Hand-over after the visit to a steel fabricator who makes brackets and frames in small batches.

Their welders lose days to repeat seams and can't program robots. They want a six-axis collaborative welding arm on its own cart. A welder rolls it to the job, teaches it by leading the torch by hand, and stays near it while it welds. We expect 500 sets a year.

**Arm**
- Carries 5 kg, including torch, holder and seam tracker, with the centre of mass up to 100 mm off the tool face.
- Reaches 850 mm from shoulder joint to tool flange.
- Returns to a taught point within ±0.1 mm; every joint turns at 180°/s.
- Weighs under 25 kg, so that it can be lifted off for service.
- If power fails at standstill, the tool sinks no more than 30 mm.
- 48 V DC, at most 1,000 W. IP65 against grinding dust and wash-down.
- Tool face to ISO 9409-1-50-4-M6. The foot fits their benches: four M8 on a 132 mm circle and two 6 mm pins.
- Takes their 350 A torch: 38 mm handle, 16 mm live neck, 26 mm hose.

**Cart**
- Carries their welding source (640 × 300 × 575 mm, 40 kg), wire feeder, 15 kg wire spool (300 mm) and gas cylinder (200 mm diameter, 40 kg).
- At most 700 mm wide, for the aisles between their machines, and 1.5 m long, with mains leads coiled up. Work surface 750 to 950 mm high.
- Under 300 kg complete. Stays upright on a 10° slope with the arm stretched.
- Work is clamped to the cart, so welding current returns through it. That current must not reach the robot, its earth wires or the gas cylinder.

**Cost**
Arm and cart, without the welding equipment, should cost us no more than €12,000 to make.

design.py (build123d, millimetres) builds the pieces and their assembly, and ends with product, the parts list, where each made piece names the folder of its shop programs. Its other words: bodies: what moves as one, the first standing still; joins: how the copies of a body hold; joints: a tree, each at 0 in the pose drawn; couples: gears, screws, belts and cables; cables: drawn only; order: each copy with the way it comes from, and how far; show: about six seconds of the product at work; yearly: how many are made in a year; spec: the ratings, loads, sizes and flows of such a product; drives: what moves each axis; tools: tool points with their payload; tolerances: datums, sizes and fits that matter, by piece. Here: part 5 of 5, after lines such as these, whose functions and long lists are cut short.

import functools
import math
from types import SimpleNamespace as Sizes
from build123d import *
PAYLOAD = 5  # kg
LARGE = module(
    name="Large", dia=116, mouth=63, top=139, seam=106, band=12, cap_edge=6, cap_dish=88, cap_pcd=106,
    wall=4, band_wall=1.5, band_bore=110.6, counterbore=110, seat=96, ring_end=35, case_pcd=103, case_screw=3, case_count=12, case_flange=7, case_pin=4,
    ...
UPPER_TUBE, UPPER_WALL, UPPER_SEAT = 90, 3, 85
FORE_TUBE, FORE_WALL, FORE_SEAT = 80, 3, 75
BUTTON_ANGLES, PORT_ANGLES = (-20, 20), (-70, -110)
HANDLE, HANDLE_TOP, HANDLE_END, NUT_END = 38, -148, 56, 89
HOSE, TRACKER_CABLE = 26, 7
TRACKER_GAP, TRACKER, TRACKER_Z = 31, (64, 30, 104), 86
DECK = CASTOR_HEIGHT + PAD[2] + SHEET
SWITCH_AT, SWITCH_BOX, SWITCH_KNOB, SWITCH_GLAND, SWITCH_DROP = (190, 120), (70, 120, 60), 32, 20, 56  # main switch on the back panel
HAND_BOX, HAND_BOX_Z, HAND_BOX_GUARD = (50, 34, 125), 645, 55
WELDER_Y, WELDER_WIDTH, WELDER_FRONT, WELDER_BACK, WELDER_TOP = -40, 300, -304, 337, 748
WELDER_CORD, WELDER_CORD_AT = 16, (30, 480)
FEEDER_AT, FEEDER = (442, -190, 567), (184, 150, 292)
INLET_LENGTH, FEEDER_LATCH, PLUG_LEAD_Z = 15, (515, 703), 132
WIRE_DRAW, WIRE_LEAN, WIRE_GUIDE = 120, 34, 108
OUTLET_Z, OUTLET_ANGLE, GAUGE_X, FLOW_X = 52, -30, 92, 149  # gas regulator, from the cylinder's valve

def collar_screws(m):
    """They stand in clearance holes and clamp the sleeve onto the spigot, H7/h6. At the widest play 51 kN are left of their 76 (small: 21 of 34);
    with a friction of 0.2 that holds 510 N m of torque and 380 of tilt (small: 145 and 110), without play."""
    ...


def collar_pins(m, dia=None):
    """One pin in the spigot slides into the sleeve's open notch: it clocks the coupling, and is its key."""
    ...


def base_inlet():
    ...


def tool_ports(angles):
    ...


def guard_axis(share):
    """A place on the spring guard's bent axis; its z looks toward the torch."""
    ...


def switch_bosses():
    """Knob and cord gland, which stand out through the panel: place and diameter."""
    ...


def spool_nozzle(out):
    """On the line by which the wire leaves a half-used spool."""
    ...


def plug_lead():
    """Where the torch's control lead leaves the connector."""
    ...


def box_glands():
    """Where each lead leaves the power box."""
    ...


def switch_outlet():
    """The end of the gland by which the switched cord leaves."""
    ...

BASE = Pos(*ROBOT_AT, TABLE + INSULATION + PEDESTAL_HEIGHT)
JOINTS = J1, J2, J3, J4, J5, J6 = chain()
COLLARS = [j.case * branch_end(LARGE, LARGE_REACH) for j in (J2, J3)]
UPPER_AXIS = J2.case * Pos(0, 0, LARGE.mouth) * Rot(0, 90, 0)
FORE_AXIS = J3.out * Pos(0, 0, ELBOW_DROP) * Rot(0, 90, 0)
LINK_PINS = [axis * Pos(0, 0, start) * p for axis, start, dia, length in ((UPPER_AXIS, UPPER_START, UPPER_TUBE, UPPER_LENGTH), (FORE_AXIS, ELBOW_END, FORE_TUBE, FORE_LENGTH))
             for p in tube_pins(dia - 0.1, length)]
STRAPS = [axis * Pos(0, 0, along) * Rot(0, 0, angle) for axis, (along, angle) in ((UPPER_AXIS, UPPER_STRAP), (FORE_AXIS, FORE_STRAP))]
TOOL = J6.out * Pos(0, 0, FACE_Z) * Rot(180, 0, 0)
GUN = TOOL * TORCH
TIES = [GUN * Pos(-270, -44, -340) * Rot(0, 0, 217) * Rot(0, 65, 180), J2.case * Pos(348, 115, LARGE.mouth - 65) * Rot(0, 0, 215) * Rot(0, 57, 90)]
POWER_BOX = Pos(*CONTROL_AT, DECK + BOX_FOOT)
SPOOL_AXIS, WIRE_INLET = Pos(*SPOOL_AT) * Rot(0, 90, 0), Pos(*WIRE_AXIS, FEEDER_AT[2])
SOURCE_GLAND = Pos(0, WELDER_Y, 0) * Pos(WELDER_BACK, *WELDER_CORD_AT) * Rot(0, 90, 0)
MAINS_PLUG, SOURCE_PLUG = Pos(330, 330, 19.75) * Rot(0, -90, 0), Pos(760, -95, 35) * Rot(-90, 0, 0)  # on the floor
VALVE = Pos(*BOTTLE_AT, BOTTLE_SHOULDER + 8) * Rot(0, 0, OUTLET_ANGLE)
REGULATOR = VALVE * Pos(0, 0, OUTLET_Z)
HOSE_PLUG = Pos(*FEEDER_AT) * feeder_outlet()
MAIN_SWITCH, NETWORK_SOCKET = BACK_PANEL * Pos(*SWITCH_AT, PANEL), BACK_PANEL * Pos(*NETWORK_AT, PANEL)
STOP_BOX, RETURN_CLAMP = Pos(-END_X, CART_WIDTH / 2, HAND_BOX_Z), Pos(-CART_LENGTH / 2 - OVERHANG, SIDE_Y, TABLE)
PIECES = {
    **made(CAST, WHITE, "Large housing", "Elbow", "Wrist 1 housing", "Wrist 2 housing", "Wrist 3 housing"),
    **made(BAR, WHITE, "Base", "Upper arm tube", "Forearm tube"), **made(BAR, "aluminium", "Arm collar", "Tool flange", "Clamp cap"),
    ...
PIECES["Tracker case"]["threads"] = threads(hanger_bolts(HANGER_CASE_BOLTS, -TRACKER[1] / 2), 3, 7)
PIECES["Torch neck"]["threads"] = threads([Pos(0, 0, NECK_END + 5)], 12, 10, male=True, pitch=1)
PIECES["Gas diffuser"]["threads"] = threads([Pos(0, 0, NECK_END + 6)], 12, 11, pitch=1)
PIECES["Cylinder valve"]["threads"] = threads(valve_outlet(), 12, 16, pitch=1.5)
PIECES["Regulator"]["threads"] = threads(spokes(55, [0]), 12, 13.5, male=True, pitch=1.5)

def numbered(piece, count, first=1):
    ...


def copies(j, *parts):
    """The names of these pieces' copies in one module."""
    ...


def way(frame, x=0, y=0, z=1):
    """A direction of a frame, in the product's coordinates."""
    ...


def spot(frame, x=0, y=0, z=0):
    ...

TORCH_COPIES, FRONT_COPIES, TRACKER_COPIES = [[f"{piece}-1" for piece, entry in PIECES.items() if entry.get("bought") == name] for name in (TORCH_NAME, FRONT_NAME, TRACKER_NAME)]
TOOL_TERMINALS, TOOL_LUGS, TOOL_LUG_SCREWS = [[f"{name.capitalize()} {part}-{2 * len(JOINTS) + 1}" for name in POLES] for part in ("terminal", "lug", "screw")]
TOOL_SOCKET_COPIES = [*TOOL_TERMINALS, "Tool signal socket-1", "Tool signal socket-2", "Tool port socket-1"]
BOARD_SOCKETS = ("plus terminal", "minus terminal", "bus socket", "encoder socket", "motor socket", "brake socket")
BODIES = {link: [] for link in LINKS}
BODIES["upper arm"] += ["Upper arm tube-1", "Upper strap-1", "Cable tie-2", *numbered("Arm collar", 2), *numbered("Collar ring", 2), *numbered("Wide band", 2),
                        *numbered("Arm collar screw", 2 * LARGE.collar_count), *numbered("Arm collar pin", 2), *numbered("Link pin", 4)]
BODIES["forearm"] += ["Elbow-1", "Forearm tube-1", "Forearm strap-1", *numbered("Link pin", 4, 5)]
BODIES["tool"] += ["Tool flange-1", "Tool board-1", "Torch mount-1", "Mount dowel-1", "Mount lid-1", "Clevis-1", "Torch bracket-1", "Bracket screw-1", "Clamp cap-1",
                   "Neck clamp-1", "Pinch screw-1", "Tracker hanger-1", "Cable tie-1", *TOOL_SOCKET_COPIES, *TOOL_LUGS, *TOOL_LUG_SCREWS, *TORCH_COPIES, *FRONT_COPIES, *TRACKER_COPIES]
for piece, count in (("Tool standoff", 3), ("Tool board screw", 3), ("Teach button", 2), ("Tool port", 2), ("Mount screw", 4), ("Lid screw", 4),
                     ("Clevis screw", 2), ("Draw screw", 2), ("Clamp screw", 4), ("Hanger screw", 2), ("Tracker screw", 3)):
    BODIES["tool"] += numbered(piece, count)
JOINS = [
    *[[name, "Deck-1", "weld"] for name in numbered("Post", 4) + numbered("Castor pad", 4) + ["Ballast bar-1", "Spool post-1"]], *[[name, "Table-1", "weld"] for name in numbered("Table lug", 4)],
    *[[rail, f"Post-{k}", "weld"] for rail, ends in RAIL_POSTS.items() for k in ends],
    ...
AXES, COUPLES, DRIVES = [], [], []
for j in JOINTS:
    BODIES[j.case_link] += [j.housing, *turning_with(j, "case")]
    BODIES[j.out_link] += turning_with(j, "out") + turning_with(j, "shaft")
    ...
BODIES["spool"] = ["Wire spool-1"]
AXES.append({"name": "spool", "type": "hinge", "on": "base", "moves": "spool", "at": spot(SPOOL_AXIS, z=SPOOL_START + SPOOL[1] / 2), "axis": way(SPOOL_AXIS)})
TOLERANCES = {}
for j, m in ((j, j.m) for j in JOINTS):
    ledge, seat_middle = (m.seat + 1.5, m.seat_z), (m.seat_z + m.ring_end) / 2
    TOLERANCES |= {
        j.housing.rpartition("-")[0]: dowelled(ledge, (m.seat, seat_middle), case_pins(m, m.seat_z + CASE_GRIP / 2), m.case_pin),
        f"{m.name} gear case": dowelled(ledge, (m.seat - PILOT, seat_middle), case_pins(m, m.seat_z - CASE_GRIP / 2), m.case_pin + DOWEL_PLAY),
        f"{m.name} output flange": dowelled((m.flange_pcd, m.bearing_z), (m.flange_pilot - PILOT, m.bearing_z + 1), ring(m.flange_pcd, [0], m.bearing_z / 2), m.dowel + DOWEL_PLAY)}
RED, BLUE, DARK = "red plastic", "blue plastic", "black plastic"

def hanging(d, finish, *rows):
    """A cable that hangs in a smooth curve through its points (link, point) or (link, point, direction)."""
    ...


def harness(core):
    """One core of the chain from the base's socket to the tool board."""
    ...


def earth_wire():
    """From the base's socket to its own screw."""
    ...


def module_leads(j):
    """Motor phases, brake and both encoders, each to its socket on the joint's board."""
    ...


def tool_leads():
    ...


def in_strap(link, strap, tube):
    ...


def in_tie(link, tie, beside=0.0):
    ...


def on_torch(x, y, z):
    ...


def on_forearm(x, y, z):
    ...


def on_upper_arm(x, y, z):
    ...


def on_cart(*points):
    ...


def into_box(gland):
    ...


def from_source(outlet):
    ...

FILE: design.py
def outer_leads():
    """Torch hose and its control lead, tracker cable, arm cable, gas hose, welding cable, return cable, the hand box's cable, network lead, the source's bus, the feeder's cable,
    wire conduit, heater lead, the controller's mains cord before and behind the main switch, and the source's cord."""
    down, back, beside = (0, 0, -1), FEEDER_AT[1] + FEEDER[1], (HOSE + TRACKER_CABLE) / 2
    guard = [("tool", spot(GUN * guard_axis(share)), way(GUN * guard_axis(share), z=-1)) for share in (0, 0.5, 1)]
    plug_end, nozzle = BASE * base_inlet() * Pos(0, 0, 46), SPOOL_AXIS * spool_nozzle(WIRE_GUIDE)
    control, mains_in, mains_out = HOSE_PLUG * plug_lead(), MAIN_SWITCH * switch_bosses()[1][0] * Pos(0, 0, -SWITCH_GLAND), MAIN_SWITCH * switch_outlet()
    return [
        hanging(HOSE, "black rubber", (*on_torch(0, 0, HANDLE_TOP + 30), way(GUN, z=-1)), *guard, on_torch(-129, 0, -338), on_torch(-200, -10, -357), in_tie("tool", TIES[0]),
                on_forearm(316, 124, 15), on_forearm(268, 90, -15), on_forearm(204, 56, -37), on_forearm(135, 29, -48), in_strap("forearm", STRAPS[1], FORE_TUBE),
                on_forearm(-19, 20, -49), on_upper_arm(410, 108, -137), on_upper_arm(383, 126, -99), in_tie("upper arm", TIES[1]), on_upper_arm(278, 78, 23), on_upper_arm(244, 32, 54),
                on_upper_arm(195, -16, 57), in_strap("upper arm", STRAPS[0], UPPER_TUBE), on_upper_arm(69, -48, 56), on_upper_arm(-3, -77, 46), on_upper_arm(-73, -72, 32),
                *on_cart((335, 68, 888), (420, 40, 885), (510, 0, 940), (575, -20, 1033), (628, -28, 1118), (605, -85, 1150)),
                ("base", spot(HOSE_PLUG, z=232), down), ("base", spot(HOSE_PLUG, z=178), down)),
        hanging(5, "black rubber", ("base", spot(control), way(control)), ("base", spot(control, 17, 0, 17), down), *on_cart((548, -182, 915), (520, -197, 848), (528, -198, 712), (544, -196, 616)),
                ("base", (555, -195, 560), down), ("base", (560, -177, 541)), ("base", (565, -159, FEEDER_AT[2]), (0, 0, 1))),
        hanging(TRACKER_CABLE, "black rubber", (*on_torch(-83, 0, TRACKER_Z - 27), way(GUN, -1, 0.5, 0)), on_torch(-100, 28, 46), on_torch(-80, 36, 6), on_torch(-56, 26, -30), on_torch(-49, 15, -78),
                on_torch(-65, 15, -153), on_torch(-113, 15, -227), on_torch(-172, 0, -292), on_torch(-226, -16, -328), in_tie("tool", TIES[0], beside), on_forearm(318, 118, 33), on_forearm(260, 92, 3),
                on_forearm(198, 62, -20), on_forearm(135, 40, -34), on_forearm(79, 35, -39), on_forearm(-10, 38, -40), on_forearm(-62, 25, -2), on_upper_arm(380, 112, -80),
                in_tie("upper arm", TIES[1], beside), on_upper_arm(290, 56, 16), on_upper_arm(250, 20, 66),
                *on_cart((256, 110, 1207), (249, 150, 1075), (246, 205, 964), (258, 278, 862), (290, 290, 720), (400, 288, 560), (450, 250, 500), (446, 195, 445), (414, 160, 402)), *into_box("tracker")),
        hanging(8, "black rubber", ("base", spot(plug_end), way(plug_end)), *on_cart((440, -45, 896), (448, -130, 885), (425, -235, 872), (376, -270, 866)),
                *on_cart((362, -282, 820), (364, -268, 740), (362, -245, 640), (372, -185, 560), (400, -140, 505)), *into_box("arm")),
        hanging(13, "#c8262a rubber", ("base", spot(REGULATOR, FLOW_X, 0, -32), down), *on_cart((676, 85, 1240), (652, 70, 1128), (578, 42, 1036), (505, 42, 970), (482, 42, 880), (495, 22, 800)),
                ("base", (517, back, 770), (0, -1, 0))),
        hanging(14, "black rubber", from_source("weld"), ("base", (425, 62, 537)), ("base", (470, 22, 580)), ("base", (490, back, 620), (0, -1, 0))),
        hanging(14, "black rubber", ("base", spot(RETURN_CLAMP, -85, 0, -48), down), *on_cart((-536, 235, 712), (-543, 235, 606), (-564, 235, 502), (-572, 215, 400), (-500, 80, 240)),
                ("base", (WELDER_FRONT - 20, WELDER_Y + 70, 225), (1, 0, 0))),
        hanging(6, "#b0262a rubber", ("base", spot(STOP_BOX, 0, HAND_BOX[1] / 2, -HAND_BOX_GUARD), down), *on_cart((-448, 282, 468), (-460, 270, 360), (-450, 180, 240)), ("base", (-300, 160, DECK + 4), (1, 0, 0)),
                ("base", (280, 160, DECK + 4), (1, 0, 0)), ("base", (385, 172, 215)), *into_box("stop")),
        hanging(6, BLUE, ("base", spot(NETWORK_SOCKET, z=32), way(NETWORK_SOCKET)), *on_cart((122, 175, 600), (220, 160, 455), (330, 170, 362), (388, 163, 345)), *into_box("network")),
        hanging(6, "black rubber", from_source("bus"), *into_box("bus")),
        hanging(10, "black rubber", from_source("feeder"), ("base", (470, -72, 518), (1, 0, 0)), ("base", (520, -80, FEEDER_AT[2]), (0, 0, 1))),
        hanging(8, "black rubber", ("base", spot(nozzle), way(nozzle)), *[("base", spot(WIRE_INLET, z=z), (0, 0, 1)) for z in (-INLET_LENGTH, 0)]),
        hanging(5, "black rubber", ("base", spot(REGULATOR, FLOW_X - 21, 0, -6), down), *on_cart((664, 98, 1240), (676, 96, 1150), (672, 92, 900), (612, 45, 690), (525, 12, 568)),
                ("base", (440, 5, 545), (-1, 0, 0)), (*from_source("heater")[:2], (-1, 0, 0))),
        hanging(8.4, "black rubber", ("base", spot(MAINS_PLUG), way(MAINS_PLUG)), *on_cart((250, 329, 60), (220, 326, 220)), ("base", spot(mains_in, 0, -38, -38), (0, 0, 1)),
                ("base", spot(mains_in), way(mains_in))),
        hanging(8.4, "black rubber", ("base", spot(mains_out), way(mains_out)), *on_cart((240, 218, 420), (315, 192, 320), (384, 170, 296)), *into_box("mains")),
        hanging(WELDER_CORD, "black rubber", *[("base", spot(SOURCE_GLAND, z=z), way(SOURCE_GLAND)) for z in (0, 35)], *on_cart((430, 20, 470), (468, 66, 405), (478, 70, 315), (503, 58, 240), (566, 24, 191)),
                ("base", (645, 18, DECK + 11), (1, 0, 0)), *on_cart((728, 8, 130), (755, -37, 58)), ("base", spot(SOURCE_PLUG), way(SOURCE_PLUG, z=-1)))]


# ================================================================ order of assembly
def step(names, direction, travel):
    return {"put": [names] if isinstance(names, str) else names, "from": direction, "travel": travel}


def radial(names, frame, places, travel=25):
    return [step(name, way(frame * place), travel) for name, place in zip(names, places)]


def module_steps(j):
    """A joint module, built and run in on the bench."""
    up, down, far = way(j.case), way(j.case, z=-1), j.m.top + 10

    def add_on(direction, *parts, travel=far):
        return step(copies(j, *parts), direction, travel)

    def rings(place):
        return f"{place} bearing inner ring", f"{place} bearing outer ring"

    def group(name, first, *steps):
        return {"group": f"{j.name} {name}", "steps": [{"put": copies(j, *first)}, *steps]}

    standoffs = copies(j, "standoff")
    return [
        group("rotor", ["rotor shaft"], add_on(down, "magnet rotor"), add_on(down, *rings("front")), add_on(up, *rings("rear"))),
        group("motor", ["motor housing"], add_on(up, "stator stack", "stator windings"), step(f"@{j.name} rotor", up, far), add_on(up, "end shield"), add_on(up, "shield screw", "lead bush"),
              add_on(up, "tolerance ring"), add_on(up, "brake wheel"), add_on(up, "motor encoder ring"), add_on(down, "wave generator"),
              *[add_on(up, part) for part in ("heat block", "heat screw", "heat pad") if j.m is LARGE]),
        group("cup", rings("output"), add_on(down, "dowel"), add_on(up, "flexspline"), add_on(up, "cup screw")),
        # The round flexspline slides into mesh first; the wave generator goes in last, turned slowly by the rotor
        group("gear", ["gear case"], add_on(up, "circular spline"), *([add_on(up, "spline screw")] if j.m is LARGE else []), step(f"@{j.name} cup", down, far),
              add_on(down, "bearing screw"), step(f"@{j.name} motor", up, far), add_on(up if j.m is LARGE else down, "tie screw")),
        group("shaft", ["hollow shaft"], add_on(up, "bore liner")),
        group("flange", ["output flange"], *radial(copies(j, "collar pin"), j.out, collar_pins(j.m)), step(f"@{j.name} shaft", up, 20)),
        group("board", ["drive board"], add_on(up, *BOARD_SOCKETS, travel=20)),
        group("plate", ["cable plate"], add_on(up, "plate bush", travel=10), add_on(down, "output encoder reader", travel=10), add_on(up, "reader screw", travel=10)),
        {"group": j.name, "steps": [
            {"put": [j.housing]}, add_on(down, "case pin"), step(f"@{j.name} gear", down, far), add_on(down, "case screw"), add_on(down, "lip seal"), step(f"@{j.name} flange", down, far),
            add_on(down, "flange screw"), add_on(up, *rings("shaft")), add_on(up, "brake solenoid", "brake pin"), add_on(up, "motor encoder reader"), add_on(up, "ear screw"),
            step(standoffs[:3], up, 50), step(f"@{j.name} board", up, 50), step(standoffs[3:], up, 50), add_on(up, "output encoder ring", travel=30),
            step(f"@{j.name} plate", up, 30), add_on(up, "plate screw"),
            # Setting the air gap: the ring is lifted against the feeler gauge, and its screw goes in last
            add_on(way(j.case * Rot(0, 0, j.m.key_angle), 1, 0, 0), "ring screw", travel=j.m.dia / 2)]}]


def couple(j, group, direction):
    """Closes a joint's coupling: O-ring, next link, screws and band. The link is held home on the O-ring while the screws are tightened crosswise."""
    return [step(copies(j, "socket ring"), direction, 20), step(group, direction, 30), *radial(copies(j, "collar screw"), j.out, collar_screws(j.m)),
            {"put": copies(j, "band"), "in_place": "opened"}]  # it waits on the housing beside its seat, and is slid over the screws


def cart_steps():
    top, below, front, rear, left, right = [0, 0, 1], [0, 0, -1], [0, -1, 0], [0, 1, 0], [-1, 0, 0], [1, 0, 0]
    washers, screws = numbered("Deck washer", 10), numbered("Deck screw", 10)
    return [
        {"put": ["Deck-1"]}, step(numbered("Castor pad", 4) + ["Ballast bar-1"], below, 20), step(numbered("Post", 4), top, 50), step(numbered("Holder rail", 2), front, 80), step("Side rail-3", rear, 80),
        step(numbered("Side rail", 2), top, 60), step(["End rail-1", "Robot rail-1"], top, 60),
        step(numbered("Handle cheek", 2), left, 30), step("Handle grip-1", left, 60), step("Back panel-1", rear, 30), step("End panel-1", right, 30), step("Spool post-1", top, 20),
        step(numbered("Rivet nut", 4), front, 20), step("Spool holder-1", right, 20), step(numbered("Spool screw", 2), left, 30), step("Cylinder cradle-1", right, 20),
        step(numbered("Cradle washer", 2), right, 30), step(numbered("Cradle screw", 2), right, 40),
        step(["Main switch-1", "Network socket-1"], front, 560), step(numbered("Switch screw", 2) + numbered("Network screw", 2), rear, 30),
        *[step([f"Castor fork-{k}", f"Castor wheel-{k}"], below, 30) for k in (1, 2, 3, 4)], step(numbered("Castor screw", 16), below, 170),
        step(["Wire feeder-1", "Wire inlet-1"], right, 40), {"put": numbered("Feeder screw", 2), "path": [[-80, 0, 0], [0, 0, 100]]},
        {"group": "table", "steps": [{"put": ["Table-1"]}, step(numbered("Table lug", 4), below, 20)]}, step("@table", top, 60),
        step(["Table screw-1", "Table screw-3"], front, 20), step(["Table screw-2", "Table screw-4"], rear, 20), step("Pendant holder-1", front, 40), step(numbered("Holder screw", 4), front, 30),
        step("Pedestal plate-1", top, 20), step("Pedestal-1", top, 40), step(numbered("Pedestal bush", 4), top, 40), step(numbered("Pedestal washer", 4), top, 20),
        step(numbered("Pedestal screw", 4), top, 60), {"put": numbered("Pedestal nut", 2), "path": [[0, 0, -60], [0, -320, 0]]},
        step(numbered("Base dowel", 2), top, 20),
        {"group": "power box", "steps": [{"put": ["Power box-1"]}, *radial(numbered("Cable gland", len(box_glands())), POWER_BOX, box_glands().values()), step(numbered("Box insulator", 4), below, 20)]},
        step("@power box", left, 950), step(numbered("Box screw", 4), below, 30),
        *[{"put": names, "path": [[0, 0, 35], [300, 0, 0]]} for names in (["Cylinder ring-1"], ["Cylinder mat-1"], washers[6:], screws[6:])],
        *[{"put": names, "path": [[0, 0, 35], [-950, 0, 0]]} for names in (["Source chock-1"], washers[:3], screws[:3])],
        step(["Welding source-1", "Source trims-1", "Source cord gland-1", *numbered("Trim screw", 6), *numbered("Lifting eye", 2), *numbered("Source foot", 4)], left, 950),
        step("Source chock-2", left, 200), *[{"put": names, "path": [[0, 0, 32], [-200, 0, 0]]} for names in (washers[3:6], screws[3:6])]]

def arm_steps():
    along_upper, along_fore, collar_names = way(UPPER_AXIS), way(FORE_AXIS), numbered("Arm collar screw", 2 * LARGE.collar_count)
    out, back = way(J6.out), way(J6.out, z=-1)
    pins = radial(numbered("Arm collar pin", 2), Pos(), [c * p for c in COLLARS for p in collar_pins(LARGE)])
    laps = radial(numbered("Link pin", 8), Pos(), LINK_PINS)
    return [
        *[s for j in JOINTS for s in module_steps(j)],
        {"group": "foot", "steps": [{"put": ["Base-1"]}, step("Arm connector-1", way(BASE * base_inlet()), 20),
                                    step(["Earth terminal-1", "Earth terminal sleeve-1"], [0, 0, -1], 70), step("Earth screw-1", [0, 0, -1], 70), step("Foot ring-1", [0, 0, -1], 10)]},
        step("@foot", [0, 0, 1], 30), step(numbered("Base screw", 4), [0, 0, 1], 90),
        *couple(J1, "@J1", way(J1.case)), *couple(J2, "@J2", way(J2.case)),
        {"group": "upper arm", "steps": [{"put": ["Upper arm tube-1"]}, step("Arm collar-1", way(UPPER_AXIS, z=-1), 40), step("Arm collar-2", along_upper, 40), *laps[:4], *pins]},
        step("Collar ring-1", along_upper, 20), step("@upper arm", along_upper, 30), *radial(collar_names[:LARGE.collar_count], COLLARS[0], collar_screws(LARGE)),
        step("Collar ring-2", along_upper, 20), step("@J3", along_upper, 30),
        *radial(collar_names[LARGE.collar_count:], COLLARS[1], collar_screws(LARGE)), {"put": numbered("Wide band", 2), "in_place": "opened"},
        {"group": "forearm", "steps": [{"put": ["Elbow-1"]}, step("Forearm tube-1", along_fore, 40), step("@J4", along_fore, 40), *laps[4:]]},
        *couple(J3, "@forearm", way(J3.case, z=-1)), *couple(J4, "@J5", way(J4.case, z=-1)), *couple(J5, "@J6", way(J5.case, z=-1)),
        {"group": "tool board", "steps": [{"put": ["Tool board-1"]}, step(TOOL_SOCKET_COPIES, out, 20)]},
        {"group": "tool flange", "steps": [
            {"put": ["Tool flange-1"]}, step(numbered("Tool standoff", 3), out, 50), step("@tool board", out, 50), step(numbered("Tool board screw", 3), out, 50),
            step(TOOL_LUGS, out, 50), step(TOOL_LUG_SCREWS, out, 50),
            *radial(numbered("Teach button", 2) + numbered("Tool port", 2), J6.out, tool_ports(BUTTON_ANGLES + PORT_ANGLES))]},
        *couple(J6, "@tool flange", back),
        *[step(copies(j, f"plus {part}", f"minus {part}"), way(j.case), 40) for j in JOINTS for part in ("lug", "screw")],
        *[step(copies(j, *parts), way(j.case), 70) for j in JOINTS for parts in (["cap gasket"], ["cap"], ["cap screw", "cap seal"])]]


def torch_steps():
    out, near, far = way(TOOL), way(GUN, 0, -1, 0), way(GUN, 0, 1, 0)
    return [
        step("Mount dowel-1", out, 20), step("Torch mount-1", out, 20), step(numbered("Mount screw", 4), out, 110),
        step("Mount lid-1", out, 30), step(numbered("Lid screw", 4), out, 30),
        {"group": "bracket", "steps": [{"put": ["Clevis-1"]}, step("Torch bracket-1", out, 40), step(numbered("Draw screw", 2), way(TOOL, z=-1), 30), step("Bracket screw-1", near, 50)]},
        step("@bracket", out, 20), step(numbered("Clevis screw", 2), out, 50), step(TORCH_COPIES, far, 50), step("Clamp cap-1", far, 40), step(numbered("Clamp screw", 4), near, 40),
        step("Neck clamp-1", way(GUN), 190), step("Pinch screw-1", near, 40), step(FRONT_COPIES, way(GUN), 30), step("Tracker hanger-1", near, 20), step(numbered("Hanger screw", 2), near, 20),
        step(TRACKER_COPIES, far, 40), step(numbered("Tracker screw", 3), near, 20), {"put": ["Upper strap-1", "Forearm strap-1", *numbered("Cable tie", 2)], "in_place": "tied"},
        step("Hose plug-1", [0, 0, 1], 20), step("Wire spool-1", [1, 0, 0], 130), step("Spool lid-1", [1, 0, 0], 50),
        {"put": ["Gas cylinder-1", "Cylinder valve-1"], "path": [[0, 0, 30], [250, 0, 0]]}, {"put": numbered("Cylinder strap", 2), "in_place": "tied"},
        step(["Regulator-1", "Pressure gauge-1", "Flow tube-1"], way(VALVE, 1, 0, 0), 30), step("Stop box-1", [0, 1, 0], 20), step("Return clamp-1", [-1, 0, 0], 30),
        step(["Small magnet-1", "Large magnet-1", "Large magnet-2", "Test plate-1", "Mains plug-1", "Source plug-1"], [0, 0, 1], 20)]


CLEAR_OF_WORK = (-22, 22, -12, 40, 24.5, 107.6)
APPROACH = [(CLEAR_OF_WORK, 1.3), ((-33, 3.6, 35.9, 23.9, 26.7, 123.6), 0.6), ((-33.6, 6.5, 41.6, 15.6, 26.4, 124.2), 0.4)]
SEAM = [((-37.1, 9.4, 37.8, 18, 24.8, 127.6), 0.8), ((-40.2, 12.3, 33.6, 20.5, 23.3, 130.6), 0.8), ((-43.1, 15.4, 29, 23.1, 21.9, 133.3), 0.8)]
RETREAT = [((-42.5, 12.8, 23.5, 30.9, 22.2, 132.7), 0.4), (CLEAR_OF_WORK, 0.5), ((0, 0, 0, 0, 0, 0), 1.3)]


def moves(rows, **more):
    return [{"move": {j.name: angle for j, angle in zip(JOINTS, angles)}, "seconds": seconds, **more} for angles, seconds in rows]


product = {
    "name": "Six-axis welding cobot on its cart",
    "yearly": 500,
    "pieces": PIECES,
    "bodies": BODIES,
    "joins": JOINS,
    "joints": AXES,
    "couples": COUPLES,
    "drives": DRIVES,
    "tolerances": TOLERANCES,
    # The torch, its mount and the tracker, about 3 kg, count toward the payload
    "tools": [{"on": "Tool flange-1", "at": spot(TOOL), "payload_kg": PAYLOAD}],
    # Mains: 230 V through the main switch to the power box, and 400 V to the welding source, each by its own earthed cord; the arm cable's earth core ends on a screw in the base.
    #   There is no mains in the arm.
    # 48 V, 21 A from the power box, behind its breaker: arm cable, base socket, then a red and a black wire from board to board through the hollow shafts.
    #   To J4 they are 14 AWG FEP (25 A); each wrist board has a 15 A fuse behind its inlet, and from J4 on they are 16 AWG (18 A). All end in ring lugs, screwed to the boards.
    # The robot is programmed from a tablet or pendant on the network socket, and run from the hand box: start, pause, and the reset without which the contactors don't close again.
    # The stop box's two contacts make a stop of category 1: the drives brake the arm, and after 0.5 s the power box's contactors cut the 48 V
    #   and put the brake resistor across the arm's rail. Under 36 V each board's 12 V converter shuts off, without its controller: the gate drivers
    #   lose their supply, and its power-good output opens each brake coil. The enable pair in the source's bus cable stops arc and wire at once.
    # Each drive board: a three-phase bridge on 48 V for its motor (J1 to J3 15 A, 25 A peak; J4 to J6 4.4 A, 8 A peak), by three phase leads;
    #   100 V step-down converters to 12 V, 0.3 A for the gate drivers and to 3.3 V, 0.8 A for the logic and both encoders (one cable each);
    #   two switches in series for each brake's 24 ohm coil (two leads; J1 to J3 have two brakes): 48 V and 2 A for 30 ms, one coil after the other, then chopped to 0.2 A; a capacitor before the gate driver ends any pulse after about 50 ms.
    # The blue EtherCAT cable runs with the 48 V pair. Tool board: 24 V, 1 A for the two M8 sockets, and the inputs of the two teach buttons.
    # The tracker has 24 V and data from the power box by its own cable; the feeder has 24 V from the welding source.
    # Welding current: source, feeder, hose, torch, arc, work, table, return clamp, source. The torch's handle keeps it out of the arm, and the neck clamp out of the tracker.
    #   Robot, power box, source and gas cylinder stand on insulators, so that no earth core and no cylinder can carry it.
    # Wire: spool, conduit, feeder, torch hose, tip. The regulator's heater has 36 V from the welding source.
    # Gas: cylinder, regulator, red hose, the feeder's valve, torch hose, nozzle; the passages inside these bought units are not drawn
    "cables": [*outer_leads(), earth_wire(), *[c for core in (-1, 0, 1) for c in harness(core)], *[c for j in JOINTS for c in module_leads(j)], *tool_leads()],
    "order": cart_steps() + arm_steps() + torch_steps(),
    "show": moves(APPROACH) + moves(SEAM, steady=True) + moves(RETREAT),
    # Volts, watts and IP number are the arm's alone; the welding gear has its own
    "spec": {"grams": 277000, "volts": 48, "watts": 1000, "ip": 65, "mates": [["Tool flange-1", "PCD 50"], ["Base-1", "PCD 132"]]},
}
